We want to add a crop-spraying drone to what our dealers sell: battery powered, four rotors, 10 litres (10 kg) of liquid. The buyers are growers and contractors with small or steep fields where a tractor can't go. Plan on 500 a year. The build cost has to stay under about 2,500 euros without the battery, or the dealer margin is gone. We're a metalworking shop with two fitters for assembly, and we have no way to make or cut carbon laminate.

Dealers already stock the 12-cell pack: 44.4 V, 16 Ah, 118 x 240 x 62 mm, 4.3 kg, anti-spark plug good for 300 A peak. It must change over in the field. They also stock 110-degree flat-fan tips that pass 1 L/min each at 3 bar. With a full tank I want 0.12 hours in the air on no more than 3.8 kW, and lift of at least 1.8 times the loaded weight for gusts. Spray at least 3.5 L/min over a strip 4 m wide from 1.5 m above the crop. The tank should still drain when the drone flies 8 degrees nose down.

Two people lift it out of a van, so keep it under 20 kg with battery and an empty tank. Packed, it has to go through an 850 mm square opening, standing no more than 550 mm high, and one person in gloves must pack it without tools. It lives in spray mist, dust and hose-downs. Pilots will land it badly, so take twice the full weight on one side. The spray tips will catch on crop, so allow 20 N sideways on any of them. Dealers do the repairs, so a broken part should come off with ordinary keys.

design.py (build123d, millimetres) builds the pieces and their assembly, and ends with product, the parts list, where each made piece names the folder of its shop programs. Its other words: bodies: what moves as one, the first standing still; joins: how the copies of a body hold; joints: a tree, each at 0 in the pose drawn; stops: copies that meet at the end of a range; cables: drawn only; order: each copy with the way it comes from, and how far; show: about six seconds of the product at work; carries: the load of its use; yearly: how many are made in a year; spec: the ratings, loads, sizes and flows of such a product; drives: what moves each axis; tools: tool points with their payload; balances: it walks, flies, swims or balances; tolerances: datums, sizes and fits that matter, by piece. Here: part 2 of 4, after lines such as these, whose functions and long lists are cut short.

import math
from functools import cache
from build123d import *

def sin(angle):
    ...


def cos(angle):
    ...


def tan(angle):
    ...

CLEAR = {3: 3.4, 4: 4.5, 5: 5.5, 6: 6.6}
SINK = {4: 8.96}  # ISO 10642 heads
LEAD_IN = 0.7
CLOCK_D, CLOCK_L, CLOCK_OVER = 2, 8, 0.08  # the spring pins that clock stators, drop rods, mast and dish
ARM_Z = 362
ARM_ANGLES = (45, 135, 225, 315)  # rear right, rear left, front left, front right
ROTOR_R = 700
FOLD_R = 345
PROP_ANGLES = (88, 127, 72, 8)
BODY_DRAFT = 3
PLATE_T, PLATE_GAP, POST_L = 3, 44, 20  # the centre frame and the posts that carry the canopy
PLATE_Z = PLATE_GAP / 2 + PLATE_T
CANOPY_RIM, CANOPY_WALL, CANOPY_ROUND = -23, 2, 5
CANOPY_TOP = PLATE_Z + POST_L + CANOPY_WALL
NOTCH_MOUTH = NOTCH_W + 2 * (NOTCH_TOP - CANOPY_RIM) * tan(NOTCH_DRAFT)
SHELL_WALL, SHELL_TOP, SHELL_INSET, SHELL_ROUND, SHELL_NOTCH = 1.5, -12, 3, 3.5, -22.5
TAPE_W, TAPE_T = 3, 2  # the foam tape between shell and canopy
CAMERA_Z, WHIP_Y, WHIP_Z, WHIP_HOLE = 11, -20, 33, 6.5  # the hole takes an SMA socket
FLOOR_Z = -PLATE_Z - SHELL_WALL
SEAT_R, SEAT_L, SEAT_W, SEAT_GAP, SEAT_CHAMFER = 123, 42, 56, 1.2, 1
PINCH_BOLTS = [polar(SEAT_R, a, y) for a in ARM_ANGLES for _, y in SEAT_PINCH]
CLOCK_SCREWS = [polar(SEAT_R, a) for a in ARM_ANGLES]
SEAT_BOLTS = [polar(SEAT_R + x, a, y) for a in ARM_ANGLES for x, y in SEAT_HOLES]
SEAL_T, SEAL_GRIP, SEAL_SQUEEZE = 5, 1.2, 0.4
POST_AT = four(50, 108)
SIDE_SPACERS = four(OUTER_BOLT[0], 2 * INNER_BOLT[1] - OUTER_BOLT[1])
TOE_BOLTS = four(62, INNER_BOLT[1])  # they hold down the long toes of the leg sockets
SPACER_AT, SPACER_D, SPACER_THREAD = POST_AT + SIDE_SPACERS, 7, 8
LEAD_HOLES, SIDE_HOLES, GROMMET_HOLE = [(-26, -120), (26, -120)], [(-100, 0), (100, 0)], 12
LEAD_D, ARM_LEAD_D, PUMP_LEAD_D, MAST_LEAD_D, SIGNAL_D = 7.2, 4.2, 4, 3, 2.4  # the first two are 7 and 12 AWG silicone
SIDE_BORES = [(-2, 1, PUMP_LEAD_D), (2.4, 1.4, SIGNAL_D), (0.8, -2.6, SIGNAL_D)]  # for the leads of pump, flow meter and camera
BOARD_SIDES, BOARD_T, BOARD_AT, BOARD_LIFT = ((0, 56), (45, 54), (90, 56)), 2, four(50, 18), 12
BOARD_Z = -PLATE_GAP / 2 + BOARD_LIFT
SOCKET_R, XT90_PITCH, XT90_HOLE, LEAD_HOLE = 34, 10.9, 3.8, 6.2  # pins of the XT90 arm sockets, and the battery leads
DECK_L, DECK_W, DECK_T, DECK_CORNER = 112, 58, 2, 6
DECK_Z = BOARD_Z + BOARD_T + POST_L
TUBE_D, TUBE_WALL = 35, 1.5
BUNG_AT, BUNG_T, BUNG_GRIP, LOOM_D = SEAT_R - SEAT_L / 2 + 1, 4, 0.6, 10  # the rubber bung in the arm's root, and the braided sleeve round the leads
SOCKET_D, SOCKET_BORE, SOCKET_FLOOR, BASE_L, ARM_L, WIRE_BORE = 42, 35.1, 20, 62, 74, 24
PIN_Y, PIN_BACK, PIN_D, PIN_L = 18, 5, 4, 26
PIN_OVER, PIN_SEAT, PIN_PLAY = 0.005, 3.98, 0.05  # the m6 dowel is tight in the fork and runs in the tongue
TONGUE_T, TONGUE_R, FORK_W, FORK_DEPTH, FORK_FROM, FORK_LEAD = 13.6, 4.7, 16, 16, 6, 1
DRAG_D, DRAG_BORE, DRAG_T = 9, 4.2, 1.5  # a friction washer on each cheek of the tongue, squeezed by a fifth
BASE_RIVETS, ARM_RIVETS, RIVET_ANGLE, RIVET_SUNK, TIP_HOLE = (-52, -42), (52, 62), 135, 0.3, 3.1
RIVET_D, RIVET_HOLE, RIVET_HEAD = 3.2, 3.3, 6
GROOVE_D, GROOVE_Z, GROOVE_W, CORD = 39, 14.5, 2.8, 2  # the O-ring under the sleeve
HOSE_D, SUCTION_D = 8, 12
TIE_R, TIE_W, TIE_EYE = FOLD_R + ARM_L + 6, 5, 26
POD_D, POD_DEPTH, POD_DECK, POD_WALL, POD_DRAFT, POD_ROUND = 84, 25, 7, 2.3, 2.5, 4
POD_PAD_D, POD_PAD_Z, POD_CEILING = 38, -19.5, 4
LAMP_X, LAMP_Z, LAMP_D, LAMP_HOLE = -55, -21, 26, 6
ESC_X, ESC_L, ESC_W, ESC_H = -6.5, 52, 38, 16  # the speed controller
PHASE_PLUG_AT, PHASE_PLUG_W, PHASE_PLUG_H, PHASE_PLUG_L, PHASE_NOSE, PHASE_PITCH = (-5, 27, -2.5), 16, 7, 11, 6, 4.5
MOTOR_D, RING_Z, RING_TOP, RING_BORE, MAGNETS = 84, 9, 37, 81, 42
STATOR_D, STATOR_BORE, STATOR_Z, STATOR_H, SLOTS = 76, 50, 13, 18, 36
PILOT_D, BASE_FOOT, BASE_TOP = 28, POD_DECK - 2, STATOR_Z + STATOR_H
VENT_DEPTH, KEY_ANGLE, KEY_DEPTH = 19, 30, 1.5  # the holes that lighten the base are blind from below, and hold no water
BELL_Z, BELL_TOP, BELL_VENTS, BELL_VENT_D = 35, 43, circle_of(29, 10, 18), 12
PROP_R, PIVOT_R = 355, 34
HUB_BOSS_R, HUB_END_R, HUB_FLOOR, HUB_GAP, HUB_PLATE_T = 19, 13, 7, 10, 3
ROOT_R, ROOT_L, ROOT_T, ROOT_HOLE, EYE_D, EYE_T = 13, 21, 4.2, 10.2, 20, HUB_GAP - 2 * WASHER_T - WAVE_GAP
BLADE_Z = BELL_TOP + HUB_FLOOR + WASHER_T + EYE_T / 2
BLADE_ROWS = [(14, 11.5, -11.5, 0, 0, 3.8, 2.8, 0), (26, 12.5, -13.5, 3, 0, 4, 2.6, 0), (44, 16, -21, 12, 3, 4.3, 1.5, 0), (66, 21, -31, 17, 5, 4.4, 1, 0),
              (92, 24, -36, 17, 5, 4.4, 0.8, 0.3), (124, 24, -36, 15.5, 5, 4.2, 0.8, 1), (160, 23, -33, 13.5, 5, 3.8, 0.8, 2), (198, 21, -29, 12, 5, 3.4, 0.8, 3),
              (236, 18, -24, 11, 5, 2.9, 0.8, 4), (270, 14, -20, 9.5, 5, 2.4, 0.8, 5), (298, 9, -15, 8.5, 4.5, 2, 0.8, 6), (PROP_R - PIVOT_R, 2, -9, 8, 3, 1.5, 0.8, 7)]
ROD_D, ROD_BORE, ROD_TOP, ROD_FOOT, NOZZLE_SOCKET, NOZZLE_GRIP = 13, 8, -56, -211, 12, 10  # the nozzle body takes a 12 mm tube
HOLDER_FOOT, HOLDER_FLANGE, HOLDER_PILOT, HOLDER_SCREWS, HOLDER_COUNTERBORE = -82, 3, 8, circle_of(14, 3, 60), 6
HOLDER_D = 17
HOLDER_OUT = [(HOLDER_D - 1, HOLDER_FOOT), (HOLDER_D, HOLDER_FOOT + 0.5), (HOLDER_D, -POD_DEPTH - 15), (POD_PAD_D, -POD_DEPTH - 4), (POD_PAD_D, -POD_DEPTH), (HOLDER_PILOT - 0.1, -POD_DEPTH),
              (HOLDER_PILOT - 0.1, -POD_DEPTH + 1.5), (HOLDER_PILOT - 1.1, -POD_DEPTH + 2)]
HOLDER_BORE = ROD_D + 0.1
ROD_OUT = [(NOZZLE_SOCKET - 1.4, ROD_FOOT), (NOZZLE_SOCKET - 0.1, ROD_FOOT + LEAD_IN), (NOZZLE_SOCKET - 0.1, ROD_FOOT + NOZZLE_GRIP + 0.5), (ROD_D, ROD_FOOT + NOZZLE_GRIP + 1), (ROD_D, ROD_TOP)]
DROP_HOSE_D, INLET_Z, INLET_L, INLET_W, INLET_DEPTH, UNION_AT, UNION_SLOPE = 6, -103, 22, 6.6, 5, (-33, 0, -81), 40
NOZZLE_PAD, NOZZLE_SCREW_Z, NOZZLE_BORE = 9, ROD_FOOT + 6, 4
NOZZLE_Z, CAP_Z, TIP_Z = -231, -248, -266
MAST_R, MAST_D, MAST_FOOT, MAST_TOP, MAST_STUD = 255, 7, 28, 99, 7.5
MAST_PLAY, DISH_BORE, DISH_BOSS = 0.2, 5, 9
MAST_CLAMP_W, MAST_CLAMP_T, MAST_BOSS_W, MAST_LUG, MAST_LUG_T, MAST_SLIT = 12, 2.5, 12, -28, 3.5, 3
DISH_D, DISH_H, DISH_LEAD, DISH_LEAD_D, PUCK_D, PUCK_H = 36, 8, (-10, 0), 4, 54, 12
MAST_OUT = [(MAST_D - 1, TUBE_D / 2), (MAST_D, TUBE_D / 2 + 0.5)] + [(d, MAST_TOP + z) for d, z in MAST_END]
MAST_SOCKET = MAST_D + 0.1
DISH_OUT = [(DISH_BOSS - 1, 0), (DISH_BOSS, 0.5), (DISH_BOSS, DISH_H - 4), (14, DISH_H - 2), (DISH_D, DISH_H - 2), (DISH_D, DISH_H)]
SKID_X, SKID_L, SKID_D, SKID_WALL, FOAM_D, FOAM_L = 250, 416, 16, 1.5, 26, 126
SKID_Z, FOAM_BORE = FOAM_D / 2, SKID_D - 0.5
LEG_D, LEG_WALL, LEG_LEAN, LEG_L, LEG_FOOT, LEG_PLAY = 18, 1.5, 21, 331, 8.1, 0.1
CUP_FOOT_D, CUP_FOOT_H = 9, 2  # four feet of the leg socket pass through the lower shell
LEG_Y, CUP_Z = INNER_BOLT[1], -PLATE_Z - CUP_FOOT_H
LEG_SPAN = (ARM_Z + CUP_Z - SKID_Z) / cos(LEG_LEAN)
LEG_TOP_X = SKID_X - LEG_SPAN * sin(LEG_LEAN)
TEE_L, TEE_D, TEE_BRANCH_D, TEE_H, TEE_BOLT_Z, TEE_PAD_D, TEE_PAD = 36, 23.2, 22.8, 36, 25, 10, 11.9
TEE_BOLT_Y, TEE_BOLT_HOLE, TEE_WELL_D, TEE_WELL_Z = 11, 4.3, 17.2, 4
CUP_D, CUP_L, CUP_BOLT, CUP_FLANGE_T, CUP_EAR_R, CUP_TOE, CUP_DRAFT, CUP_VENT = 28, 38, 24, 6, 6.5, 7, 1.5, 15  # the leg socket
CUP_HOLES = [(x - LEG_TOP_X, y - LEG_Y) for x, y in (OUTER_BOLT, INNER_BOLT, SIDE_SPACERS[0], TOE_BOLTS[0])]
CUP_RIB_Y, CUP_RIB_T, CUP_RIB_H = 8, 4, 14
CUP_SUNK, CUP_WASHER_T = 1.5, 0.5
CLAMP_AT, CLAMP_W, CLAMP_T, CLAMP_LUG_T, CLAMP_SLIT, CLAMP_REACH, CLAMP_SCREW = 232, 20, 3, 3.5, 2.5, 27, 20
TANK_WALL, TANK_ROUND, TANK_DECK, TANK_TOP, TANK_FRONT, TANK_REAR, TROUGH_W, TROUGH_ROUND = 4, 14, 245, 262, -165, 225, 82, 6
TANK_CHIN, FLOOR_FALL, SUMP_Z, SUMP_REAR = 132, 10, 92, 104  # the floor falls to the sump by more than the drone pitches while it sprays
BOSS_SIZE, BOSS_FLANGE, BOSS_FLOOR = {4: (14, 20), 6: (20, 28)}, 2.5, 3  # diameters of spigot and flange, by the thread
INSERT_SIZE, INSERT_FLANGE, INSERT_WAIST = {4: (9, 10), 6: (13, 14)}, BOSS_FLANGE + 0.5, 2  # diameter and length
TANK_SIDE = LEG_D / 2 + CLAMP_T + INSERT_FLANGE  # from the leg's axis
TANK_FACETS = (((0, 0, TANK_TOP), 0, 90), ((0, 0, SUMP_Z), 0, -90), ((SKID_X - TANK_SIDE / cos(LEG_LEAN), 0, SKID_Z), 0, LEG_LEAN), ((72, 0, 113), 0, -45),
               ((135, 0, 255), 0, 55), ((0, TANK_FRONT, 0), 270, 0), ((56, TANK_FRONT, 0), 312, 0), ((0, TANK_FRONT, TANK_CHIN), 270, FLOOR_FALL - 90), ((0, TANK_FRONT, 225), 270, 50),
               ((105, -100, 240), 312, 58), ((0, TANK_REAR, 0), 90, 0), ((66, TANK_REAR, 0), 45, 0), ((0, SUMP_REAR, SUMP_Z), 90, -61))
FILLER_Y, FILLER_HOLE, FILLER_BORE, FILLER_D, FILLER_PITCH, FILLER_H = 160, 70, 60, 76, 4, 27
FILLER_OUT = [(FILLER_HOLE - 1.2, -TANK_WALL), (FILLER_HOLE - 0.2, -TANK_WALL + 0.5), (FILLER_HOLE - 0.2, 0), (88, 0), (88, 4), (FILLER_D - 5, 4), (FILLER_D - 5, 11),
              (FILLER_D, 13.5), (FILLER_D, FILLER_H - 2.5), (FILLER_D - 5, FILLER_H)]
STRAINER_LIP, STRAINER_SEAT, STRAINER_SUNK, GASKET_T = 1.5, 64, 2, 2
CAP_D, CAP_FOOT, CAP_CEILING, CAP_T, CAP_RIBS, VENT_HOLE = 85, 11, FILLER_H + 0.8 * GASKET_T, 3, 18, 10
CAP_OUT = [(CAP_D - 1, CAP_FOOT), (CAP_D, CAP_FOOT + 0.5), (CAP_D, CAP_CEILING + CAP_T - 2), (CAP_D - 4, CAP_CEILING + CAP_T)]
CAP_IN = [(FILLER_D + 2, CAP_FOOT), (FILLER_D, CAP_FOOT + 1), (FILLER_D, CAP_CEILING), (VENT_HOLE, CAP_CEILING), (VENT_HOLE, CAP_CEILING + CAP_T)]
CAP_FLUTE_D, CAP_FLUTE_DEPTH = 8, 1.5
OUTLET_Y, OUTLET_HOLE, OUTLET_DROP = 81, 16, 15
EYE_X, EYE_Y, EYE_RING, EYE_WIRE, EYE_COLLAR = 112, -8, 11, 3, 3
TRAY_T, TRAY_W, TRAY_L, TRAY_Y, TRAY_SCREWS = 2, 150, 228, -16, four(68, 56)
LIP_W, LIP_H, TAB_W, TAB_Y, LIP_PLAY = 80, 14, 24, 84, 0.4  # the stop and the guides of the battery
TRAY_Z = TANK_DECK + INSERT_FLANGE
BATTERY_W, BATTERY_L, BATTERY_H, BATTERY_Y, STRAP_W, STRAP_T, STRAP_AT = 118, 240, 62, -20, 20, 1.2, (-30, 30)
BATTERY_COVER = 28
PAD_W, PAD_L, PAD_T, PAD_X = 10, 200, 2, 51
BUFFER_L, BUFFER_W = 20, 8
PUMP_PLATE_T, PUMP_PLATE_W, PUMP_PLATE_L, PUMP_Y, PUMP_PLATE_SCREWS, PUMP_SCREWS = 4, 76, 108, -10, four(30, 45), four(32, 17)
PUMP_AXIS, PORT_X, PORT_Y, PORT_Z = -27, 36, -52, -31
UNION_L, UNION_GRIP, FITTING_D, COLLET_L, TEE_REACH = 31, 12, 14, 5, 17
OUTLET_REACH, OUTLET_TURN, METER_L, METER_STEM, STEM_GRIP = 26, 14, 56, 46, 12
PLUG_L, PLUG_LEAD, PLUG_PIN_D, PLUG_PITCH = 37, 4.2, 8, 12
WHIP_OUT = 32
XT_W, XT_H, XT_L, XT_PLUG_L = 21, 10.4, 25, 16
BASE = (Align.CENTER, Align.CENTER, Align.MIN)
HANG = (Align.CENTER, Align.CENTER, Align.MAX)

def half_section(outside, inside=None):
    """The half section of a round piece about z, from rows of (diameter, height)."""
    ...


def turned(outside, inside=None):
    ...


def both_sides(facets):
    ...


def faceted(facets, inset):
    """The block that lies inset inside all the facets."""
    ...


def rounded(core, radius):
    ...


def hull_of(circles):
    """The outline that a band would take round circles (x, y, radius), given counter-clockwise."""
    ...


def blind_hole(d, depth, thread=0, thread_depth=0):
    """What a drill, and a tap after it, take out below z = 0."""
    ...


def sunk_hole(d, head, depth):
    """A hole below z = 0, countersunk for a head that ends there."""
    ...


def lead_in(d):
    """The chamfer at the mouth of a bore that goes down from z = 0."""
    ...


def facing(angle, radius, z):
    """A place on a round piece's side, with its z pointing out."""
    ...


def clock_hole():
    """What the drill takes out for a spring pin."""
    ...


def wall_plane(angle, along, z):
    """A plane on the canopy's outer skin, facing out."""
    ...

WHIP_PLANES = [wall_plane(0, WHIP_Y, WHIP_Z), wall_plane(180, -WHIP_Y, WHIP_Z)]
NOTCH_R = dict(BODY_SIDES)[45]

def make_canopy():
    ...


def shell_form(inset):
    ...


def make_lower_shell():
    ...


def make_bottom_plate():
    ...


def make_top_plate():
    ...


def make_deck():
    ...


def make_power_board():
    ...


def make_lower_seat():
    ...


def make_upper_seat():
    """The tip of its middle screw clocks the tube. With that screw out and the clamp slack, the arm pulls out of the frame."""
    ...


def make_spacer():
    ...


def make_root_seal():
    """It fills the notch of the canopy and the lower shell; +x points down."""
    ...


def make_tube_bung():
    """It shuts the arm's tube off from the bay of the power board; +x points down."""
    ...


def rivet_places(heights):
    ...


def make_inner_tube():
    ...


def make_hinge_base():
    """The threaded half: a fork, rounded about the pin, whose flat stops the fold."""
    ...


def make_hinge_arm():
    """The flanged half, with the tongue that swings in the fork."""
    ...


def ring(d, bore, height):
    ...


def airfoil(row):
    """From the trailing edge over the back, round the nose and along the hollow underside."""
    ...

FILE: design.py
@cache
def blade_moulding():
    with BuildPart() as blade:
        with BuildSketch():
            Circle(ROOT_R)
            Rectangle(ROOT_L, 2 * ROOT_R, align=(Align.MIN, Align.CENTER))
        extrude(amount=ROOT_T / 2, both=True)
        chamfer(blade.edges().filter_by(Plane.XY), 0.6)
        loft([airfoil(row) for row in BLADE_ROWS])
        Cylinder(EYE_D / 2, EYE_T)
        Hole(ROOT_HOLE / 2)
    return blade.part


def make_ccw_blade():
    return blade_moulding()


def make_cw_blade():
    with BuildPart() as blade:
        add(mirror(blade_moulding(), about=Plane.XZ, mode=Mode.PRIVATE))
    return blade.part


# ---- Drop rods and mast
ROD_PIN, NOZZLE_SCREW = facing(180, HOLDER_D / 2, ROD_TOP - 8), facing(180, NOZZLE_PAD, NOZZLE_SCREW_Z)
MAST_PIN, DISH_PIN = facing(0, MAST_CLAMP_W / 2, MAST_FOOT - 4.5), facing(0, CLOCK_L / 2, 2.4)


def make_rod_holder():
    with BuildPart() as holder:
        revolve(half_section(HOLDER_OUT), Axis.Z)
        with Locations(Pos(0, 0, HOLDER_FOOT) * Rot(180, 0, 0)):
            add(blind_hole(HOLDER_BORE, ROD_TOP - HOLDER_FOOT), mode=Mode.SUBTRACT)
            add(lead_in(HOLDER_BORE), mode=Mode.SUBTRACT)
        with Locations(ROD_PIN):
            add(clock_hole(), mode=Mode.SUBTRACT)
        with Locations((0, 0, -POD_DEPTH - HOLDER_FLANGE)), Locations(*HOLDER_SCREWS):
            Cylinder(HOLDER_COUNTERBORE / 2, 15, align=HANG, mode=Mode.SUBTRACT)
            Hole(CLEAR[3] / 2)
    return holder.part


def make_drop_rod():
    """The hose enters by the slot and is drawn out at the foot, where it is pushed home in the nozzle; the nozzle then slides on without turning."""
    with BuildPart() as rod:
        revolve(half_section(ROD_OUT, [(ROD_BORE, ROD_FOOT), (ROD_BORE, ROD_TOP)]), Axis.Z)
        with BuildSketch(Plane.YZ.offset(-ROD_D / 2)):
            with Locations((0, INLET_Z)):
                SlotOverall(INLET_L, INLET_W, rotation=90)
        extrude(amount=INLET_DEPTH, mode=Mode.SUBTRACT)
        with Locations(ROD_PIN):
            add(clock_hole(), mode=Mode.SUBTRACT)
        with Locations(NOZZLE_SCREW):
            Hole(1.5, NOZZLE_PAD)
    return rod.part


def mast_clamp_section():
    with BuildSketch() as section:
        Circle(TUBE_D / 2 + MAST_CLAMP_T)
        Rectangle(MAST_BOSS_W, MAST_FOOT, align=(Align.CENTER, Align.MIN))
        Rectangle(2 * MAST_LUG_T + MAST_SLIT, -MAST_LUG, align=(Align.CENTER, Align.MAX))
        Circle((TUBE_D + MAST_PLAY) / 2, mode=Mode.SUBTRACT)
        Rectangle(MAST_SLIT, -MAST_LUG, align=(Align.CENTER, Align.MAX), mode=Mode.SUBTRACT)
    return section.sketch


MAST_PINCH = Plane((0, -MAST_LUG_T - MAST_SLIT / 2, MAST_LUG + 4), z_dir=(0, -1, 0))


def make_mast_clamp():
    with BuildPart() as clamp:
        extrude(Plane.YZ * mast_clamp_section(), MAST_CLAMP_W / 2, both=True)
        Cylinder(MAST_SOCKET / 2, MAST_FOOT, align=BASE, mode=Mode.SUBTRACT)
        with Locations(MAST_PINCH):
            Hole(1.5)
            Hole(CLEAR[3] / 2, MAST_LUG_T)
        with Locations(MAST_PIN):
            add(clock_hole(), mode=Mode.SUBTRACT)
    return clamp.part


def make_mast():
    with BuildPart() as mast:
        revolve(half_section(MAST_OUT), Axis.Z)
        with Locations(MAST_PIN, Pos(0, 0, MAST_TOP) * DISH_PIN):
            Hole(CLOCK_D / 2)
    return mast.part


def make_antenna_dish():
    with BuildPart() as dish:
        revolve(half_section(DISH_OUT), Axis.Z)
        Hole(DISH_BORE / 2)
        with Locations(DISH_PIN):
            Hole(CLOCK_D / 2)
        with Locations(DISH_LEAD):
            Hole(DISH_LEAD_D / 2)
    return dish.part


# ---- Landing gear
SOCKET_AXIS = Plane((0, 0, 0), x_dir=(cos(LEG_LEAN), 0, sin(LEG_LEAN)), z_dir=(-sin(LEG_LEAN), 0, cos(LEG_LEAN)))
CUP_SHOULDER = LEG_SPAN - LEG_FOOT - LEG_L
CUP_BOLT_Y = CUP_D / 2 - CUP_BOLT * tan(CUP_DRAFT) - CUP_SUNK
CUP_BOLT_PLANE = Plane(SOCKET_AXIS.from_local_coords((0, CUP_BOLT_Y, -CUP_BOLT)), z_dir=(0, 1, 0))


@cache
def leg_socket_form():
    """Flange, ribs and boss all taper along the leg, which is the die's pull. The ribs carry the landing's moment in to the toe."""
    left, _, right, (toe, _) = CUP_HOLES

    def flange(depth):
        slope = depth * tan(CUP_DRAFT + 1)
        ears = [(x, y, CUP_EAR_R - slope) for x, y in (left, (toe, CUP_TOE / 2), (toe, -CUP_TOE / 2), right)]
        return Pos(depth * tan(LEG_LEAN), 0, -depth) * hull_of([(0, 0, CUP_D / 2 + 2 - slope), *ears])

    def rib(y, depth, length, thickness):
        with BuildSketch(Plane.XY.offset(-depth)) as section:
            with Locations((depth * tan(LEG_LEAN) - CUP_D / 4, y)):
                Rectangle(length, thickness, align=(Align.MAX, Align.CENTER))
        return section.sketch

    with BuildPart() as form:
        with Locations(SOCKET_AXIS * Pos(0, 0, -CUP_L)):
            Cone(CUP_D / 2 - CUP_L * tan(CUP_DRAFT), CUP_D / 2 + 10 * tan(CUP_DRAFT), CUP_L + 10, align=BASE)
        split(bisect_by=Plane.XY, keep=Keep.BOTTOM)
        loft([flange(0), flange(CUP_FLANGE_T)], ruled=True)
        for y in (CUP_RIB_Y, -CUP_RIB_Y):
            loft([rib(y, CUP_FLANGE_T - 1, -toe - CUP_D / 4 - CUP_EAR_R, CUP_RIB_T + 0.5), rib(y, CUP_FLANGE_T + CUP_RIB_H, CUP_RIB_H, CUP_RIB_T - 0.5)], ruled=True)
        with Locations(*CUP_HOLES):
            Cone(CUP_FOOT_D / 2 + 1, CUP_FOOT_D / 2, CUP_FOOT_H, align=BASE)
    return form.part


def make_leg_socket():
    bore = LEG_D + LEG_PLAY
    with BuildPart() as socket:
        add(leg_socket_form())
        revolve(SOCKET_AXIS * half_section([(bore, -CUP_L - 1), (bore, -CUP_SHOULDER), (CUP_VENT, -CUP_SHOULDER), (CUP_VENT, 8)]),
                Axis((0, 0, 0), SOCKET_AXIS.z_dir), mode=Mode.SUBTRACT)
        with Locations(SOCKET_AXIS * Pos(0, 0, -CUP_L) * Rot(180, 0, 0)):
            add(lead_in(bore), mode=Mode.SUBTRACT)
        with Locations(*CUP_HOLES):
            Hole(CLEAR[4] / 2)
        with Locations(CUP_BOLT_PLANE):
            Hole(2)
            add(sunk_hole(CLEAR[4], SINK[4], 8), mode=Mode.SUBTRACT)
    return socket.part


LEG_HOLES = (TEE_BOLT_Z - LEG_FOOT, LEG_SPAN - CUP_BOLT - LEG_FOOT)


def make_leg():
    with BuildPart() as leg:
        Cylinder(LEG_D / 2, LEG_L, align=BASE)
        chamfer(leg.edges().sort_by(Axis.Z)[-1], LEAD_IN)
        Hole(LEG_D / 2 - LEG_WALL)
        with Locations(Plane.YZ * Pos(0, LEG_HOLES[0]), Plane.XZ * Pos(0, LEG_HOLES[1])):
            Hole(TEE_BOLT_HOLE / 2)
    return leg.part


SKID_HOLES = (LEG_Y + TEE_BOLT_Y, -LEG_Y - TEE_BOLT_Y)


def make_skid():
    with BuildPart() as skid:
        with BuildSketch(Plane.XZ):
            Circle(SKID_D / 2)
            Circle(SKID_D / 2 - SKID_WALL, mode=Mode.SUBTRACT)
        extrude(amount=SKID_L / 2, both=True)
        with Locations(*[Plane.YZ * Pos(y, 0) for y in SKID_HOLES]):
            Hole(TEE_BOLT_HOLE / 2)
    return skid.part


TEE_BOLTS = [(TEE_BOLT_Y, 0), (0, TEE_BOLT_Z)]


@cache
def tee_form():
    with BuildPart() as form:
        Cylinder(TEE_D / 2, TEE_L, rotation=(90, 0, 0))
        Cylinder(TEE_BRANCH_D / 2, TEE_H, align=BASE)
        with BuildSketch(Plane.YZ):
            with Locations(*TEE_BOLTS):
                Circle(TEE_PAD_D / 2 + 0.5)
        extrude(amount=TEE_PAD, both=True, taper=3)
    return form.part


def make_skid_tee():
    with BuildPart() as tee:
        add(tee_form())
        with Locations(Plane.XZ):
            Hole((SKID_D + LEG_PLAY) / 2)
        with Locations(*[Rot(turn, 0, 0) * Pos(0, 0, TEE_L / 2) for turn in (90, -90)]):
            add(lead_in(SKID_D + LEG_PLAY), mode=Mode.SUBTRACT)
        with Locations((0, 0, TEE_H)):
            add(blind_hole(LEG_D + LEG_PLAY, TEE_H - LEG_FOOT), mode=Mode.SUBTRACT)
            add(lead_in(LEG_D + LEG_PLAY), mode=Mode.SUBTRACT)
            Hole(TEE_WELL_D / 2, TEE_H - TEE_WELL_Z)
        with Locations(*[Plane.YZ * Pos(*at) for at in TEE_BOLTS]):
            Hole(TEE_BOLT_HOLE / 2)
    return tee.part


def make_skid_sleeve():
    return ring(FOAM_D, FOAM_BORE, FOAM_L)


def tank_clamp_section():
    """A P round the leg; the flat back at -x lies on the tank's insert."""
    r = LEG_D / 2 + CLAMP_T
    with BuildSketch() as section:
        Circle(r)
        with Locations((-r, 0)):
            Rectangle(2 * CLAMP_LUG_T + CLAMP_SLIT, CLAMP_REACH, align=Align.MIN)
        Circle((LEG_D + LEG_PLAY) / 2, mode=Mode.SUBTRACT)
    return section.sketch


def make_tank_clamp():
    with BuildPart() as clamp:
        extrude(tank_clamp_section(), CLAMP_W / 2, both=True)
        with Locations((CLAMP_LUG_T - LEG_D / 2 - CLAMP_T, 0, 0)):
            Box(CLAMP_SLIT, CLAMP_REACH, CLAMP_W, align=(Align.MIN, Align.MIN, Align.CENTER), mode=Mode.SUBTRACT)
        with Locations(Plane.YZ * Pos(CLAMP_SCREW, 0)):
            Hole(CLEAR[6] / 2)
    return clamp.part


def gear_place(side):
    """On the skid's axis, with z up the legs and x outboard."""
    return Rot(0, 0, 90 - 90 * side) * Pos(SKID_X, 0, SKID_Z) * Rot(0, -LEG_LEAN, 0)


# ---- Tank
SIDE_INSERTS = [gear_place(side) * Pos(-TANK_SIDE, end * (LEG_Y - CLAMP_SCREW), CLAMP_AT) * Rot(0, 90, 0) for side in (1, -1) for end in (1, -1)]
TOP_INSERTS = [Pos(x, y + TRAY_Y, TANK_DECK) for x, y in TRAY_SCREWS]
PUMP_SEAT = Pos(0, PUMP_Y, TANK_CHIN - (PUMP_Y - TANK_FRONT) * tan(FLOOR_FALL)) * Rot(-FLOOR_FALL, 0, 0)
FOOT_INSERTS = [PUMP_SEAT * Pos(x, y) * Rot(180, 0, 0) for x, y in PUMP_PLATE_SCREWS]
EYE_INSERTS = [Pos(x, EYE_Y, TANK_TOP) for x in (EYE_X, -EYE_X)]
TANK_INSERTS = {6: SIDE_INSERTS, 4: TOP_INSERTS + FOOT_INSERTS + EYE_INSERTS}


@cache
def tank_form(inset):
    """A faceted body with a trough along its top for the battery."""
    w, z = TROUGH_W + TANK_ROUND * tan(22.5), TANK_DECK - TANK_ROUND
    with BuildPart() as core:
        add(faceted(both_sides(TANK_FACETS), TANK_ROUND))
        with BuildSketch(Plane.XZ) as trough:
            Polygon((-w, z), (w, z), (w + 40, z + 40), (-w - 40, z + 40), align=None)
            fillet(trough.vertices().group_by(Axis.Y)[0], TANK_ROUND + TROUGH_ROUND)
        extrude(amount=2 * TANK_REAR, both=True, mode=Mode.SUBTRACT)
    return rounded(core.part, TANK_ROUND - inset)


@cache
def tank_moulding():
    with BuildPart() as tank:
        add(tank_form(0))
        add(tank_form(TANK_WALL), mode=Mode.SUBTRACT)
    return tank.part


def make_tank():
    with BuildPart() as tank:
        add(tank_moulding())
        for d, place in ((FILLER_HOLE, (0, FILLER_Y, TANK_DECK)), (OUTLET_HOLE, (0, OUTLET_Y, SUMP_Z))):
            with Locations(place):
                Cylinder(d / 2, 3 * TANK_WALL, mode=Mode.SUBTRACT)
        for thread, places in TANK_INSERTS.items():
            with Locations(*places):
                Cylinder(BOSS_SIZE[thread][0] / 2, 3 * TANK_WALL, mode=Mode.SUBTRACT)
    return tank.part


def make_filler_neck():
    """The strainer lies below the rim, on which the cap's gasket seals."""
    with BuildPart() as neck:
        revolve(half_section(FILLER_OUT), Axis.Z)
        with Locations((0, 0, FILLER_H)):
            CounterBoreHole(FILLER_BORE / 2, STRAINER_SEAT / 2, STRAINER_SUNK)
    return neck.part


def make_filler_cap():
    with BuildPart() as cap:
        revolve(half_section(CAP_OUT, CAP_IN), Axis.Z)
        with PolarLocations(CAP_D / 2 + CAP_FLUTE_D / 2 - CAP_FLUTE_DEPTH, CAP_RIBS):
            Hole(CAP_FLUTE_D / 2)
    return cap.part


# Where the lips stand, with +y outward from their inner face, and their widths
TRAY_LIPS = [(Pos(0, BATTERY_Y + BATTERY_L / 2 - TRAY_Y + PAD_T), LIP_W),
             *[(Rot(0, 0, turn) * Pos(along, BATTERY_W / 2 + PAD_T + LIP_PLAY), TAB_W) for turn in (90, -90) for along in (TAB_Y, -TAB_Y)]]
LIP_FOOT = 3 * TRAY_T


def tray_outline():
    with BuildSketch() as outline:
        RectangleRounded(BATTERY_W - 4, TRAY_L, 10)
        RectangleRounded(TRAY_W, 2 * TRAY_SCREWS[0][1] + 16, 8)
        with Locations(*TRAY_SCREWS):
            Circle(CLEAR[4] / 2, mode=Mode.SUBTRACT)
        with Locations(*[(side * (BATTERY_W + STRAP_T) / 2, y) for side in (1, -1) for y in STRAP_AT]):
            SlotOverall(STRAP_W + 6, 4, rotation=90, mode=Mode.SUBTRACT)
        for side in (1, -1):
            with Locations((side * 27, 0)), GridLocations(0, 22, 1, 9):
                SlotOverall(46, 10, rotation=side * 30, mode=Mode.SUBTRACT)
    return outline.sketch


def lip_section():
    with BuildSketch(Plane.YZ) as section:
        with BuildLine() as line:
            FilletPolyline((-LIP_FOOT, TRAY_T / 2), (TRAY_T / 2, TRAY_T / 2), (TRAY_T / 2, LIP_H), radius=1.5 * TRAY_T)
        trace(line.edges(), TRAY_T)
    return section.sketch


def make_battery_plate():
    """The pack slides in from the front between four tabs, and stops on the rear lip; all have rubber buffers."""
    with BuildPart() as plate:
        extrude(tray_outline(), TRAY_T)
        for place, width in TRAY_LIPS:
            extrude(place * lip_section(), width / 2, both=True)
    return plate.part


def make_battery_pad():
    with BuildPart() as pad:
        with BuildSketch():
            RectangleRounded(PAD_L, PAD_W, 3)
        extrude(amount=PAD_T)
    return pad.part


def make_battery_buffer():
    with BuildPart() as buffer:
        with BuildSketch():
            RectangleRounded(BUFFER_L, BUFFER_W, 2)
        extrude(amount=PAD_T)
    return buffer.part


def make_pump_plate():
    with BuildPart() as plate:
        with BuildSketch():
            RectangleRounded(PUMP_PLATE_W, PUMP_PLATE_L, 8)
            RectangleRounded(36, 70, 8, mode=Mode.SUBTRACT)
            with Locations(*PUMP_PLATE_SCREWS):
                Circle(CLEAR[4] / 2, mode=Mode.SUBTRACT)
        extrude(amount=PUMP_PLATE_T)
        with Locations(*PUMP_SCREWS):
            Hole(2)
    return plate.part


# ---- Bought parts
def block(x, y, z, corner):
    with BuildPart() as case:
        Box(x, y, z, align=BASE)
        fillet(case.edges().filter_by(Axis.Z), corner)
        chamfer(case.edges().group_by(Axis.Z)[-1], corner / 3)
    return case.part


def screw(standard, d, length):
    shank = [(0.78 * d, -length), (d, -length + 0.12 * d)]
    head, key = {"ISO4762": ([(d, 0), ({3: 5.5, 4: 7, 5: 8.5, 6: 10}[d], 0), ({3: 5.5, 4: 7, 5: 8.5, 6: 10}[d], 0.9 * d), (1.55 * d, d)], 0.8 * d),
                 "ISO7380": ([(d, 0), (min(1.9 * d, 10.5), 0), (min(1.9 * d, 10.5), 0.1 * d), (1.5 * d, 0.35 * d), (0.9 * d, 0.55 * d)], 0.63 * d),
                 "ISO10642": ([(d, -0.62 * d), (2.24 * d, 0)], 0.63 * d)}[standard]
    with BuildPart() as piece:
        revolve(half_section(shank + head), Axis.Z)
        with BuildSketch(Plane.XY.offset(head[-1][1])):
            RegularPolygon(key / 2, 6, major_radius=False)
        extrude(amount=-0.4 * d, mode=Mode.SUBTRACT)
    return piece.part


def make_tube_rivet():
    """As set, with its tail swollen behind the tube's wall."""
    grip = (SOCKET_D - TUBE_D) / 2 - RIVET_SUNK + TUBE_WALL + 0.1
    return turned([(RIVET_D, -grip - 3), (RIVET_D + 1.4, -grip - 1), (RIVET_D + 1.4, -grip - 0.1), (RIVET_D, -grip), (RIVET_D, (RIVET_D - RIVET_HEAD) / 2), (RIVET_HEAD, 0)],
                  [(0, -grip - 3), (0, -1.5), (1.8, -1.5), (1.8, 0)])


def make_clock_pin():
    d = CLOCK_D + CLOCK_OVER
    return turned([(d - 0.4, -CLOCK_L), (d, 0.4 - CLOCK_L), (d, -0.4), (d - 0.4, 0)], [(1.2, -CLOCK_L), (1.2, 0)])


def make_eye_bolt():
    with BuildPart() as bolt:
        add(turned([(3.2, -8), (4, -7.5), (4, 0), (10, 0), (10, EYE_COLLAR - 1), (6, EYE_COLLAR)]))
        with Locations((0, 0, EYE_COLLAR + EYE_RING / 2)):
            Torus(EYE_RING / 2, EYE_WIRE / 2, rotation=(0, 90, 0))
    return bolt.part


@cache
def rim_tapes():
    """Four lengths round the lower shell, from notch to notch."""
    with BuildPart() as tape:
        add(shell_form(-TAPE_T))
        add(shell_form(0), mode=Mode.SUBTRACT)
        with Locations((0, 0, SHELL_NOTCH)):
            Box(3 * NOTCH_R, 3 * NOTCH_R, TAPE_W, align=BASE, mode=Mode.INTERSECT)
        with PolarLocations(NOTCH_R, 4, 45):
            Box(20, NOTCH_MOUTH + 2 * SEAL_SQUEEZE, NOTCH_R, mode=Mode.SUBTRACT)
    return tape.solids()


def make_side_tape():
    return rim_tapes().sort_by(Axis.X)[-1]


def make_end_tape():
    return rim_tapes().sort_by(Axis.Y)[-1]


def make_o_ring():
    with BuildPart() as piece:
        Torus((GROOVE_D + CORD) / 2, CORD / 2)
    return piece.part


def hexagon(flats, height, bore):
    with BuildPart() as piece:
        with BuildSketch():
            RegularPolygon(flats / 2, 6, major_radius=False)
            Circle(bore / 2, mode=Mode.SUBTRACT)
        extrude(amount=height)
    return piece.part


def make_lock_nut():
    with BuildPart() as nut:
        add(hexagon(7, 3.2, 4))
        add(turned([(6.6, 3.2), (6.6, 4.4), (5.6, 5)], [(4, 3.2), (4, 5)]))
    return nut.part


def dowel(d, length):
    return turned([(0.8 * d, 0), (d, 0.1 * d), (d, length - 0.1 * d), (0.8 * d, length)])


def make_post():
    with BuildPart() as post:
        add(hexagon(5.5, POST_L, 3))
        Cylinder(1.5, POST_L - 8, align=BASE)
        Cylinder(1.5, 8, align=HANG)
    return post.part


def grommet(hole, wall, bores):
    """Each lead has a bore (x, y, diameter) of its own, which grips and seals it."""
    lip = hole + 2.5
    with BuildPart() as piece:
        revolve(half_section([(lip - 1.5, -1.2), (lip, 0), (hole, 0), (hole, wall), (lip, wall), (lip - 1.5, wall + 1.2)]), Axis.Z)
        for x, y, d in bores:
            with Locations((x, y)):
                Hole(d / 2)
    return piece.part

def insert_outside(thread):
    d, length = INSERT_SIZE[thread]
    return [(across, INSERT_FLANGE - part * length) for across, part in ((d, 1), (d, 0.6), (d - INSERT_WAIST, 0.6), (d - INSERT_WAIST, 0.4), (d, 0.4), (d, 0))]


def insert_floor(thread):
    return INSERT_FLANGE - INSERT_SIZE[thread][1] + 1.5


def insert(thread):
    """It stands proud of its boss, so that what is screwed to it bears on metal."""
    outside = insert_outside(thread)
    return turned(outside, [(0, outside[0][1]), (0, insert_floor(thread)), (thread, insert_floor(thread)), (thread, INSERT_FLANGE)])


def weld_boss(thread):
    (spigot, flange), foot = BOSS_SIZE[thread], INSERT_FLANGE - INSERT_SIZE[thread][1] - BOSS_FLOOR
    with BuildPart() as boss:
        revolve(half_section([(spigot - 2, foot), (spigot, foot + 2), (spigot, 0), (flange, 0), (flange, BOSS_FLANGE - 1), (flange - 2, BOSS_FLANGE)]), Axis.Z)
        revolve(half_section(insert_outside(thread)), Axis.Z, mode=Mode.SUBTRACT)
    return boss.part


def stator_section():
    with BuildSketch() as section:
        Circle(STATOR_D / 2)
        Circle(STATOR_D / 2 - 1.2, mode=Mode.SUBTRACT)
        with PolarLocations(STATOR_D / 2, SLOTS, 180 / SLOTS):
            Rectangle(4, 1.6, mode=Mode.SUBTRACT)
        with PolarLocations(STATOR_D / 2 - 6, SLOTS):
            Rectangle(11, 2.4)
        Circle(STATOR_BORE / 2 + 3)
        Circle(STATOR_BORE / 2, mode=Mode.SUBTRACT)
        with PolarLocations(STATOR_BORE / 2, 1, KEY_ANGLE):
            Rectangle(2 * KEY_DEPTH, CLOCK_D + 0.2, mode=Mode.SUBTRACT)
    return section.sketch


def make_stator():
    with BuildPart() as stator:
        extrude(Pos(0, 0, STATOR_Z) * stator_section(), STATOR_H, dir=(0, 0, 1))
    return stator.part


def make_winding():
    inner, outer, low, high = STATOR_BORE + 6.4, STATOR_D - 3, STATOR_Z - 2.5, BASE_TOP + 2.5
    with BuildPart() as winding:
        revolve(half_section([(outer - 2, low), (outer, low + 1), (outer, high - 1), (outer - 2, high)], [(inner, low), (inner, high)]), Axis.Z)
        with Locations((0, 0, STATOR_Z + STATOR_H / 2)):
            with PolarLocations(STATOR_D / 2 - 6, SLOTS):
                Box(12, 2.4, STATOR_H, mode=Mode.SUBTRACT)
            with PolarLocations(STATOR_D / 2 - 3, SLOTS, 180 / SLOTS):
                Box(10, 0.8, 2 * STATOR_H, mode=Mode.SUBTRACT)
    return winding.part


def make_magnet_ring():
    with BuildPart() as rotor:
        add(turned([(MOTOR_D, RING_Z), (MOTOR_D, RING_TOP)], [(RING_BORE, RING_Z), (RING_BORE, RING_TOP)]))
        with Locations((0, 0, STATOR_Z)), PolarLocations(STATOR_D / 2 + 0.5, MAGNETS):
            Box(2.4, 4.6, STATOR_H, align=(Align.MIN, Align.CENTER, Align.MIN))
    return rotor.part


def phase_section(inset):
    """Two cut corners key the plug."""
    with BuildSketch(Plane.YZ.offset(PHASE_PLUG_AT[0])) as section:
        with Locations(PHASE_PLUG_AT[1:]):
            Rectangle(PHASE_PLUG_W - 2 * inset, PHASE_PLUG_H - 2 * inset)
        chamfer(section.vertices().group_by(Axis.X)[-1], 1.5)
    return section.sketch


def make_speed_controller():
    """The socket for the motor's leads stands out at its side."""
    x, _, z = PHASE_PLUG_AT
    with BuildPart() as controller:
        with Locations((ESC_X, 0, POD_PAD_Z)):
            add(block(ESC_L, ESC_W, ESC_H, 3))
        extrude(phase_section(0), -PHASE_PLUG_L)
        with Locations((x, ESC_W / 2, z)):
            Box(PHASE_PLUG_L, 4, PHASE_PLUG_H, align=(Align.MAX, Align.MAX, Align.CENTER))
        extrude(phase_section(1), -PHASE_NOSE - 0.5, mode=Mode.SUBTRACT)
    return controller.part


def make_phase_plug():
    with BuildPart() as plug:
        extrude(phase_section(0.2), PHASE_PLUG_L)
        extrude(phase_section(0.98), -PHASE_NOSE)
    return plug.part


def make_lamp():
    with BuildPart() as lamp:
        Cylinder(LAMP_D / 2, 10, align=HANG)
        fillet(lamp.edges().group_by(Axis.Z)[0], 7)
        Cylinder(LAMP_HOLE / 2 - 0.05, 4, align=BASE)
    return lamp.part


def make_hose_tie():
    with BuildPart() as tie:
        with BuildSketch():
            Circle(TUBE_D / 2 + 1.2)
            with Locations((TIE_EYE, 0)):
                Rectangle(2 * (TIE_EYE - TUBE_D / 2), 6, align=(Align.MAX, Align.CENTER))
                Circle(HOSE_D / 2 + 1.6)
                Circle(HOSE_D / 2 + 0.3, mode=Mode.SUBTRACT)
            Circle(TUBE_D / 2, mode=Mode.SUBTRACT)
        extrude(amount=TIE_W / 2, both=True)
    return tie.part


def make_nozzle_body():
    """The hose's push-in socket lies under the rod's; one screw into the rod holds and clocks the body."""
    top, stop = ROD_FOOT + NOZZLE_GRIP, ROD_FOOT - UNION_GRIP + 2
    with BuildPart() as body:
        revolve(half_section([(14, CAP_Z - 8), (14, CAP_Z), (17, CAP_Z), (17, NOZZLE_Z + 8), (15.5, NOZZLE_Z + 10), (15.5, top)]), Axis.Z)
        with Locations(Pos(0, 0, NOZZLE_Z) * Rot(0, -90, 0)):
            add(turned([(16, -7), (18, -5), (18, 10), (15, 11), (15, 14), (25, 14), (25, 28), (21, 31), (11, 31), (11, 39), (9, 40)]))
            with PolarLocations(12.5, 6):
                with Locations((0, 0, 21)):
                    Box(4, 3, 13)
        with Locations(NOZZLE_SCREW):
            Cylinder(3.5, NOZZLE_PAD, align=HANG)
            Hole(CLEAR[3] / 2, NOZZLE_PAD)
        revolve(half_section([(NOZZLE_SOCKET, ROD_FOOT), (NOZZLE_SOCKET, top)]), Axis.Z, mode=Mode.SUBTRACT)
        revolve(half_section([(ROD_BORE - 0.4, ROD_FOOT), (ROD_BORE - 0.4, ROD_FOOT + 2)]), Axis.Z)
        bore = [(8, CAP_Z - 8), (8, stop - 5), (NOZZLE_BORE, stop - 3), (NOZZLE_BORE, stop), (DROP_HOSE_D + 0.2, stop), (DROP_HOSE_D + 0.2, top)]
        revolve(half_section(bore), Axis.Z, mode=Mode.SUBTRACT)
    return body.part


def make_nozzle_cap():
    with BuildPart() as cap:
        revolve(half_section([(13, TIP_Z + 1), (20, TIP_Z + 5), (22, CAP_Z - 9), (22, CAP_Z)], [(9, TIP_Z + 1), (9, CAP_Z - 10), (14, CAP_Z - 10), (14, CAP_Z)]), Axis.Z)
        with Locations((0, 0, CAP_Z)), PolarLocations(11, 4, 45):
            Box(5, 3, 10, align=HANG)
    return cap.part


def make_nozzle_tip():
    with BuildPart() as tip:
        revolve(half_section([(6, TIP_Z - 1), (9, TIP_Z + 1), (9, CAP_Z - 10), (14, CAP_Z - 10), (14, CAP_Z - 8)], [(1.2, TIP_Z - 1), (1.2, TIP_Z + 1.5), (5, TIP_Z + 4), (5, CAP_Z - 8)]), Axis.Z)
        with Locations((0, 0, TIP_Z - 1)):
            Box(1.2, 10, 2, mode=Mode.SUBTRACT)
    return tip.part


def make_union():
    return turned([(10, 0), (11.5, 1), (11.5, 13), (FITTING_D, 16), (FITTING_D, UNION_L)],
                  [(DROP_HOSE_D + 0.4, 0), (DROP_HOSE_D + 0.4, UNION_GRIP), (4.4, UNION_GRIP), (4.4, UNION_L - 12), (HOSE_D + 0.4, UNION_L - 12), (HOSE_D + 0.4, UNION_L - 4), (10, UNION_L - 4), (10, UNION_L)])


def make_collet():
    return turned([(10, -4), (10, 0), (FITTING_D + 1, 0), (FITTING_D + 1, COLLET_L - 1), (FITTING_D - 1, COLLET_L)], [(HOSE_D + 0.4, -4), (HOSE_D + 0.4, COLLET_L)])


TEE_PORTS = [Rot(0, 90, 0), Rot(0, -90, 0), Rot(180, 0, 0)]


def make_hose_tee():
    with BuildPart() as tee:
        Cylinder(FITTING_D / 2, 2 * TEE_REACH, rotation=(0, 90, 0))
        Cylinder(FITTING_D / 2 - 0.3, TEE_REACH, align=HANG)
        Cylinder(HOSE_D / 2 + 0.2, 2 * TEE_REACH, rotation=(0, 90, 0), mode=Mode.SUBTRACT)
        Cylinder(HOSE_D / 2 + 0.1, TEE_REACH, align=HANG, mode=Mode.SUBTRACT)
        with Locations(*[port * Pos(0, 0, TEE_REACH) for port in TEE_PORTS]):
            Cylinder(5, 4, align=HANG, mode=Mode.SUBTRACT)
    return tee.part


def make_pump():
    """123 x 76 x 52: motor, wobble-plate case and a diaphragm head with a push-in socket to each side."""
    with BuildPart() as pump:
        with Locations((0, 0, -4)):
            add(block(PUMP_PLATE_W, 46, 4, 3))
        with Locations((0, 0, -4)):
            Box(26, 46, 6, align=HANG)
        with Locations(Pos(0, 0, PUMP_AXIS) * Rot(-90, 0, 0)):
            add(turned([(46, -36), (46, -22), (44, -20), (44, 46), (40, 49)]))
        with Locations(Pos(0, -34, PUMP_AXIS - 2) * Rot(90, 0, 0)):
            add(block(46, 46, 40, 7))
            with Locations((0, 0, 40)), GridLocations(32, 32, 2, 2):
                Cylinder(3, 4, mode=Mode.SUBTRACT)
        with Locations(Pos(0, PORT_Y, PORT_Z) * Rot(0, 90, 0)):
            add(turned([(18, -PORT_X), (18, 3 - PORT_X), (16, 3 - PORT_X), (16, 0), (FITTING_D, 0), (FITTING_D, PORT_X)]))
            add(turned([(SUCTION_D + 0.2, -PORT_X), (SUCTION_D + 0.2, STEM_GRIP - PORT_X), (6.5, STEM_GRIP - PORT_X), (6.5, PORT_X - UNION_GRIP),
                        (HOSE_D + 0.4, PORT_X - UNION_GRIP), (HOSE_D + 0.4, PORT_X - 4), (10, PORT_X - 4), (10, PORT_X)]), mode=Mode.SUBTRACT)
        with Locations(Pos(0, 0, PUMP_AXIS) * Rot(-90, 0, 0)):
            add(turned([(34, -33), (34, -18), (6.1, -18), (6.1, -12), (28, -12), (28, 36), (6.1, 36), (6.1, 50)]), mode=Mode.SUBTRACT)
        with Locations(*PUMP_SCREWS):
            Hole(CLEAR[4] / 2, 5)
    return pump.part


def make_pump_rotor():
    with BuildPart() as rotor:
        add(turned([(6, -26), (6, -11.9), (26, -11.9), (26, 35.9), (6, 35.9), (6, 48)]))
        with Locations(Pos(0, 0, -26) * Rot(6, 0, 0)):
            Cylinder(15, 5)
    return rotor.part


def make_outlet():
    drop = -OUTLET_DROP
    with BuildPart() as elbow:
        revolve(half_section([(19, drop - 10), (19, -4), (28, -4), (28, 0), (OUTLET_HOLE, 0), (OUTLET_HOLE, TANK_WALL)]), Axis.Z)
        with Locations(Pos(0, 0, drop) * Rot(0, -90, 0)):
            Cylinder(9, OUTLET_REACH, align=BASE)
            Cylinder(4.4, OUTLET_REACH, align=BASE, mode=Mode.SUBTRACT)
            with Locations((0, 0, OUTLET_REACH)):
                Cylinder(SUCTION_D / 2, STEM_GRIP, align=HANG, mode=Mode.SUBTRACT)
        with Locations((0, 0, drop - 5)):
            Cylinder(5, 40, align=BASE, mode=Mode.SUBTRACT)
    return elbow.part


def make_flow_meter():
    """Its straight inlet stem plugs into the tank's outlet."""
    end = METER_L / 2
    with BuildPart() as meter:
        with Locations((0, 0, -10)):
            add(turned([(24, 0), (27, 1.5), (27, 20), (22, 23)]))
        with Locations(Rot(0, 90, 0)):
            add(turned([(16, -end), (16, end), (SUCTION_D, end), (SUCTION_D, end + METER_STEM)]))
            add(turned([(SUCTION_D + 0.2, -end), (SUCTION_D + 0.2, STEM_GRIP - end), (8.8, STEM_GRIP - end), (8.8, end + METER_STEM)]), mode=Mode.SUBTRACT)
    return meter.part


def make_strainer():
    with BuildPart() as basket:
        revolve(half_section([(46, -60), (FILLER_BORE - 1, 0), (STRAINER_SEAT - 0.6, 0), (STRAINER_SEAT - 0.6, STRAINER_LIP)], [(0, -60), (0, -58.5), (43.5, -58.5), (FILLER_BORE - 4, STRAINER_LIP)]), Axis.Z)
        with Locations((0, 0, -42)), PolarLocations(26, 8):
            Box(16, 10, 24, mode=Mode.SUBTRACT)
    return basket.part


def make_vent():
    return turned([(VENT_HOLE - 1, -CAP_T - 3), (VENT_HOLE + 1.2, -CAP_T), (VENT_HOLE, -CAP_T), (VENT_HOLE, 0), (22, 0), (22, 4), (18, 6)], [(6, -CAP_T - 3), (6, 3), (3, 3), (3, 6)])


def make_battery():
    """A seam marks off the cover at each end."""
    with BuildPart() as pack:
        Box(BATTERY_W, BATTERY_L, BATTERY_H, align=BASE)
        fillet(pack.edges(), 4)
        with BuildSketch(*[Plane.XZ.offset(end * (BATTERY_L / 2 - BATTERY_COVER)) for end in (1, -1)]):
            with Locations((0, BATTERY_H / 2)):
                Rectangle(BATTERY_W + 2, BATTERY_H + 2)
                RectangleRounded(BATTERY_W - 2, BATTERY_H - 2, 3, mode=Mode.SUBTRACT)
        extrude(amount=0.6, both=True, mode=Mode.SUBTRACT)
    return pack.part


def make_strap():
    height = TRAY_T + PAD_T + BATTERY_H
    with BuildPart() as strap:
        with BuildSketch(Plane.XZ):
            with Locations((0, height / 2)):
                RectangleRounded(BATTERY_W + 2 * STRAP_T, height + 2 * STRAP_T, STRAP_T + 1)
                RectangleRounded(BATTERY_W, height, 1, mode=Mode.SUBTRACT)
        extrude(amount=STRAP_W / 2, both=True)
    return strap.part


def make_main_plug():
    """Each half has one pin and one socket."""
    with BuildPart() as plug:
        with BuildSketch(Plane.YZ):
            RectangleRounded(14, 25, 5)
        with BuildSketch(Plane.YZ.offset(PLUG_L)):
            RectangleRounded(11, 19, 4)
        loft()
        with Locations(Pos(0, 0, PLUG_PITCH / 2) * Rot(0, -90, 0)):
            Cylinder(PLUG_PIN_D / 2, 12, align=BASE)
        with Locations(Pos(0, 0, -PLUG_PITCH / 2) * Rot(0, 90, 0)):
            Cylinder(PLUG_PIN_D / 2, 12.5, align=BASE, mode=Mode.SUBTRACT)
    return plug.part


def battery_lead(x, z, side, *bends):
    """From the front of the pack to the back of its plug."""
    with BuildPart() as lead:
        with BuildLine() as path:
            Spline((x, BATTERY_Y - BATTERY_L / 2, z), *bends, (MAIN_PLUG * Pos(-PLUG_L, 0, side * PLUG_LEAD)).position, tangents=((0, -1, 0), Plane(MAIN_PLUG).x_dir))
        with BuildSketch(Plane(path.line @ 0, z_dir=(0, -1, 0))):
            Circle(LEAD_D / 2)
        sweep(path=path.line)
    return lead.part


def make_plus_lead():
    return battery_lead(2, 303, -1, (-22, -170, 292), (-58, -182, 258), (-76, -184, 216))


def make_minus_lead():
    return battery_lead(10, 295, 1, (-14, -172, 283), (-50, -183, 252), (-66, -184, 221))


def make_camera():
    with BuildPart() as camera:
        add(block(25, 25, 15, 3))
        with Locations((0, 0, 15)):
            add(turned([(14, 0), (14, 9)], [(0, 0), (0, 7.5), (7, 7.5), (10, 9)]))
    return camera.part


def make_whip():
    with BuildPart() as whip:
        add(turned([(6.35, -7), (6.35, 0), (10, 0), (10, WHIP_OUT + 4), (8, WHIP_OUT + 5)]))
        with Locations(Pos(0, 0, WHIP_OUT) * Rot(90 - BODY_DRAFT, 0, 0)):
            add(turned([(9, 0), (9, 12), (11, 14), (11, 48), (8, 56), (4.5, 136), (3, 138)]))
    return whip.part


def make_puck():
    """Its collar centres it on the dish, and the stub of its lead, in the dish's hole, sets the compass's heading."""
    with BuildPart() as puck:
        Cylinder(PUCK_D / 2, PUCK_H, align=BASE)
        fillet(puck.edges().group_by(Axis.Z)[-1], 7)
        chamfer(puck.edges().group_by(Axis.Z)[0], 3)
        add(turned([(DISH_D + 3, -1.5), (DISH_D + 4, 0)], [(DISH_D + 0.8, -1.5), (DISH_D + 0.2, -1), (DISH_D + 0.2, 0)]))
        with Locations(DISH_LEAD):
            Cylinder(DISH_LEAD_D / 2 - 0.05, 4, align=HANG)
    return puck.part


def make_arm_socket():
    with BuildPart() as socket:
        Box(XT_L + 3, XT_W, XT_H, align=(Align.MIN, Align.CENTER, Align.MIN))
        with Locations((XT_L + 3, 0, XT_H / 2)):
            Box(20, XT_W - 2.4, XT_H - 2.4, mode=Mode.SUBTRACT)
    return socket.part


def make_arm_plug():
    with BuildPart() as plug:
        with Locations((0, 0, XT_H / 2)):
            Box(XT_PLUG_L, XT_W, XT_H, align=(Align.MIN, Align.CENTER, Align.CENTER))
            Box(10, XT_W - 2.4, XT_H - 2.36, align=(Align.MAX, Align.CENTER, Align.CENTER))
    return plug.part


# ---- Places
FLIP, ALONG = Rot(180, 0, 0), Rot(0, 90, 0)
BODY = Pos(0, 0, ARM_Z)
ARMS = [BODY * Rot(0, 0, angle) for angle in ARM_ANGLES]
FOLDS = [arm * Pos(FOLD_R, 0, 0) * ALONG for arm in ARMS]
PODS = [arm * Pos(ROTOR_R, 0, 0) for arm in ARMS]
ROTORS = [pod * Rot(0, 0, prop - angle) for pod, prop, angle in zip(PODS, PROP_ANGLES, ARM_ANGLES)]
BLADES = [[rotor * Rot(0, 0, turn) * Pos(PIVOT_R, 0, BLADE_Z) for turn in (0, 180)] for rotor in ROTORS]
LEGS = [gear_place(side) * Pos(0, end * LEG_Y, 0) for side in (1, -1) for end in (1, -1)]
TEES = [leg * Rot(0, 0, turn) for leg, turn in zip(LEGS, (0, 180, 0, 180))]
CUPS = [BODY * Rot(0, 0, turn) * Pos(LEG_TOP_X, end * LEG_Y, CUP_Z) for turn in (0, 180) for end in (1, -1)]
CUP_BOLTS = [cup * CUP_BOLT_PLANE.location for cup in CUPS]
MAST = ARMS[0] * Pos(MAST_R, 0, 0)
FILLER = Pos(0, FILLER_Y, TANK_DECK)
TRAY = Pos(0, TRAY_Y, TRAY_Z)
BUFFERS = [TRAY * lip * Pos(x, 0, LIP_H - BUFFER_W / 2 - 1) * Rot(90, 0, 0) for lip, width in TRAY_LIPS for x in ((LIP_W / 3, -LIP_W / 3) if width == LIP_W else (0,))]
PUMP = PUMP_SEAT * Pos(0, 0, -INSERT_FLANGE - PUMP_PLATE_T)
PUMP_OUTLET = PUMP * Pos(PORT_X, PORT_Y, PORT_Z) * ALONG
EYES = [place * Pos(0, 0, INSERT_FLANGE) for place in EYE_INSERTS]
FANS = [pod * Rot(0, 0, 90 - angle) for pod, angle in zip(PODS, ARM_ANGLES)]  # every fan lies across the track
UNION = Pos(UNION_AT) * Rot(0, UNION_SLOPE - 90, 0)
HOSE_TEES = [Pos(157, 18, 306) * Rot(0, 0, 90), Pos(-157, 18, 306) * Rot(0, 0, 90), Pos(130, -128, 130) * Rot(0, -35, 0) * Rot(-90, 0, 0)]
OUTLET = Pos(0, OUTLET_Y, SUMP_Z) * Rot(0, 0, OUTLET_TURN)
METER = OUTLET * Pos(STEM_GRIP - OUTLET_REACH - METER_STEM - METER_L / 2, 0, -OUTLET_DROP)
MAIN_PLUG = Pos(-8, -184, 212) * Rot(0, -11, 0)
CAMERA = BODY * wall_plane(270, 0, CAMERA_Z).location
DECK = BODY * Pos(0, 0, DECK_Z + DECK_T)
XT_BACK = SOCKET_R - 3
SHARED_BOLTS = [at for at in SEAT_BOLTS if abs(at[0]) > abs(at[1])]
PLAIN_BOLTS = [at for at in SEAT_BOLTS if at not in SHARED_BOLTS]
TOP_SCREW_Z = BELL_TOP + HUB_FLOOR + HUB_GAP + HUB_PLATE_T

if __name__ == "__main__":
    m3x8, m3x10, m4x10 = screw("ISO7380", 3, 8), screw("ISO7380", 3, 10), screw("ISO7380", 4, 10)
    post, nut, collet, tee = make_post(), make_lock_nut(), make_collet(), make_hose_tee()

    def copies(piece, places):
        return [place * piece for place in places]

    def at(frames, points, z, turn=Location()):
        return [frame * Pos(x, y, z) * turn for frame in frames for x, y in points]

    CENTRE, FLOOR_T = [(0, 0)], PLATE_T + SHELL_WALL
    assembly = Compound(children=[
        BODY * Pos(0, 0, -PLATE_Z) * make_bottom_plate(),  # Bottom plate-1
        BODY * Pos(0, 0, PLATE_GAP / 2) * make_top_plate(),  # Top plate-1
        BODY * make_lower_shell(),  # Lower shell-1
        *copies(make_side_tape(), [BODY, BODY * Rot(0, 0, 180)]),  # Side tape
        *copies(make_end_tape(), [BODY, BODY * Rot(0, 0, 180)]),  # End tape
        BODY * make_canopy(),  # Canopy-1
        *copies(make_spacer(), at([BODY], SPACER_AT, -PLATE_GAP / 2)),  # Spacer
        *copies(m3x10, at([BODY], POST_AT + BOARD_AT, FLOOR_Z, FLIP)),  # Floor screw
        *copies(m3x8, at([BODY], SIDE_SPACERS, PLATE_Z)),  # Plate screw
        *copies(post, at([BODY], POST_AT, PLATE_Z) + at([BODY], BOARD_AT, BOARD_Z + BOARD_T)),  # Post
        *copies(m3x8, at([BODY], POST_AT, CANOPY_TOP)),  # Canopy screw
        *copies(grommet(GROMMET_HOLE, FLOOR_T, [(0, 0, LEAD_D)]), at([BODY], LEAD_HOLES, FLOOR_Z)),  # Lead grommet
        BODY * Pos(*SIDE_HOLES[0], FLOOR_Z) * grommet(GROMMET_HOLE, FLOOR_T, SIDE_BORES),  # Side grommet-1
        BODY * Pos(*SIDE_HOLES[1], FLOOR_Z) * grommet(GROMMET_HOLE, FLOOR_T, [(0, 0, MAST_LEAD_D)]),  # Mast grommet-1
        *copies(make_lower_seat(), at(ARMS, [(SEAT_R, 0)], 0)),  # Lower seat
        *copies(make_upper_seat(), at(ARMS, [(SEAT_R, 0)], 0, FLIP)),  # Upper seat
        *copies(screw("ISO4762", 3, 6), at([BODY], CLOCK_SCREWS, PLATE_GAP / 2)),  # Clock screw
        *copies(screw("ISO4762", 5, 35), at([BODY], PINCH_BOLTS, PLATE_GAP / 2)),  # Seat bolt
        *copies(screw("ISO7380", 4, 12), at([BODY], PLAIN_BOLTS, -PLATE_Z, FLIP) + at([BODY], SEAT_BOLTS, PLATE_Z)),  # Seat screw
        *copies(screw("ISO4762", 4, 20), at([BODY], SHARED_BOLTS + TOE_BOLTS, CUP_Z - CUP_FLANGE_T, FLIP)),  # Gear bolt
        *copies(nut, at([BODY], TOE_BOLTS, -PLATE_GAP / 2)),  # Toe nut
        *copies(ring(7, 3.2, CUP_WASHER_T), at([BODY], SIDE_SPACERS, CUP_Z - CUP_FLANGE_T, FLIP)),  # Socket washer
        *copies(screw("ISO4762", 3, 16), at([BODY], SIDE_SPACERS, CUP_Z - CUP_FLANGE_T - CUP_WASHER_T, FLIP)),  # Socket screw
        *copies(hexagon(5.5, BOARD_LIFT, 3), at([BODY], BOARD_AT, -PLATE_GAP / 2)),  # Standoff
        BODY * Pos(0, 0, BOARD_Z) * make_power_board(),  # Power board-1
        *copies(make_arm_socket(), at(ARMS, [(XT_BACK, 0)], BOARD_Z + BOARD_T)),  # Arm socket
        *copies(make_arm_plug(), at(ARMS, [(SOCKET_R + XT_L, 0)], BOARD_Z + BOARD_T)),  # Arm plug
        BODY * Pos(0, 0, DECK_Z) * make_deck(),  # Deck-1
        *copies(m3x8, at([DECK], BOARD_AT, 0)),  # Deck screw
        DECK * block(39, 54, 15, 3),  # Flight controller-1
        DECK * Pos(34, 0, 0) * block(21, 44, 12, 2),  # Power module-1
        DECK * Pos(-34, 0, 0) * block(21, 46, 13, 2),  # Receiver-1
        CAMERA * make_camera(),  # Camera-1
        *copies(make_whip(), [BODY * plane.location for plane in WHIP_PLANES]),  # Whip antenna
        *copies(hexagon(8, 2, 6.35), [BODY * plane.location * Pos(0, 0, -CANOPY_WALL) * FLIP for plane in WHIP_PLANES]),  # Antenna nut
        *copies(make_root_seal(), at(ARMS, [(SEAT_R + SEAT_L / 2, 0)], 0, ALONG)),  # Root seal
        *copies(make_inner_tube(), at(ARMS, [(SEAT_R - SEAT_L / 2, 0)], 0, ALONG)),  # Inner tube
        *copies(make_tube_bung(), at(ARMS, [(BUNG_AT, 0)], 0, ALONG)),  # Tube bung
        *copies(make_hinge_base(), FOLDS),  # Hinge base
        *copies(make_hinge_arm(), FOLDS),  # Hinge arm
        *copies(dowel(PIN_D + PIN_OVER, PIN_L), at(FOLDS, [(-PIN_L / 2, PIN_Y)], -PIN_BACK, ALONG)),  # Hinge pin
        *copies(ring(DRAG_D, DRAG_BORE, DRAG_T), at(FOLDS, [(TONGUE_T / 2, PIN_Y), (-TONGUE_T / 2 - DRAG_T, PIN_Y)], -PIN_BACK, ALONG)),  # Fold washer
        *copies(make_tube_rivet(), [fold * place for fold in FOLDS for place in rivet_places(BASE_RIVETS + ARM_RIVETS)]),  # Tube rivet
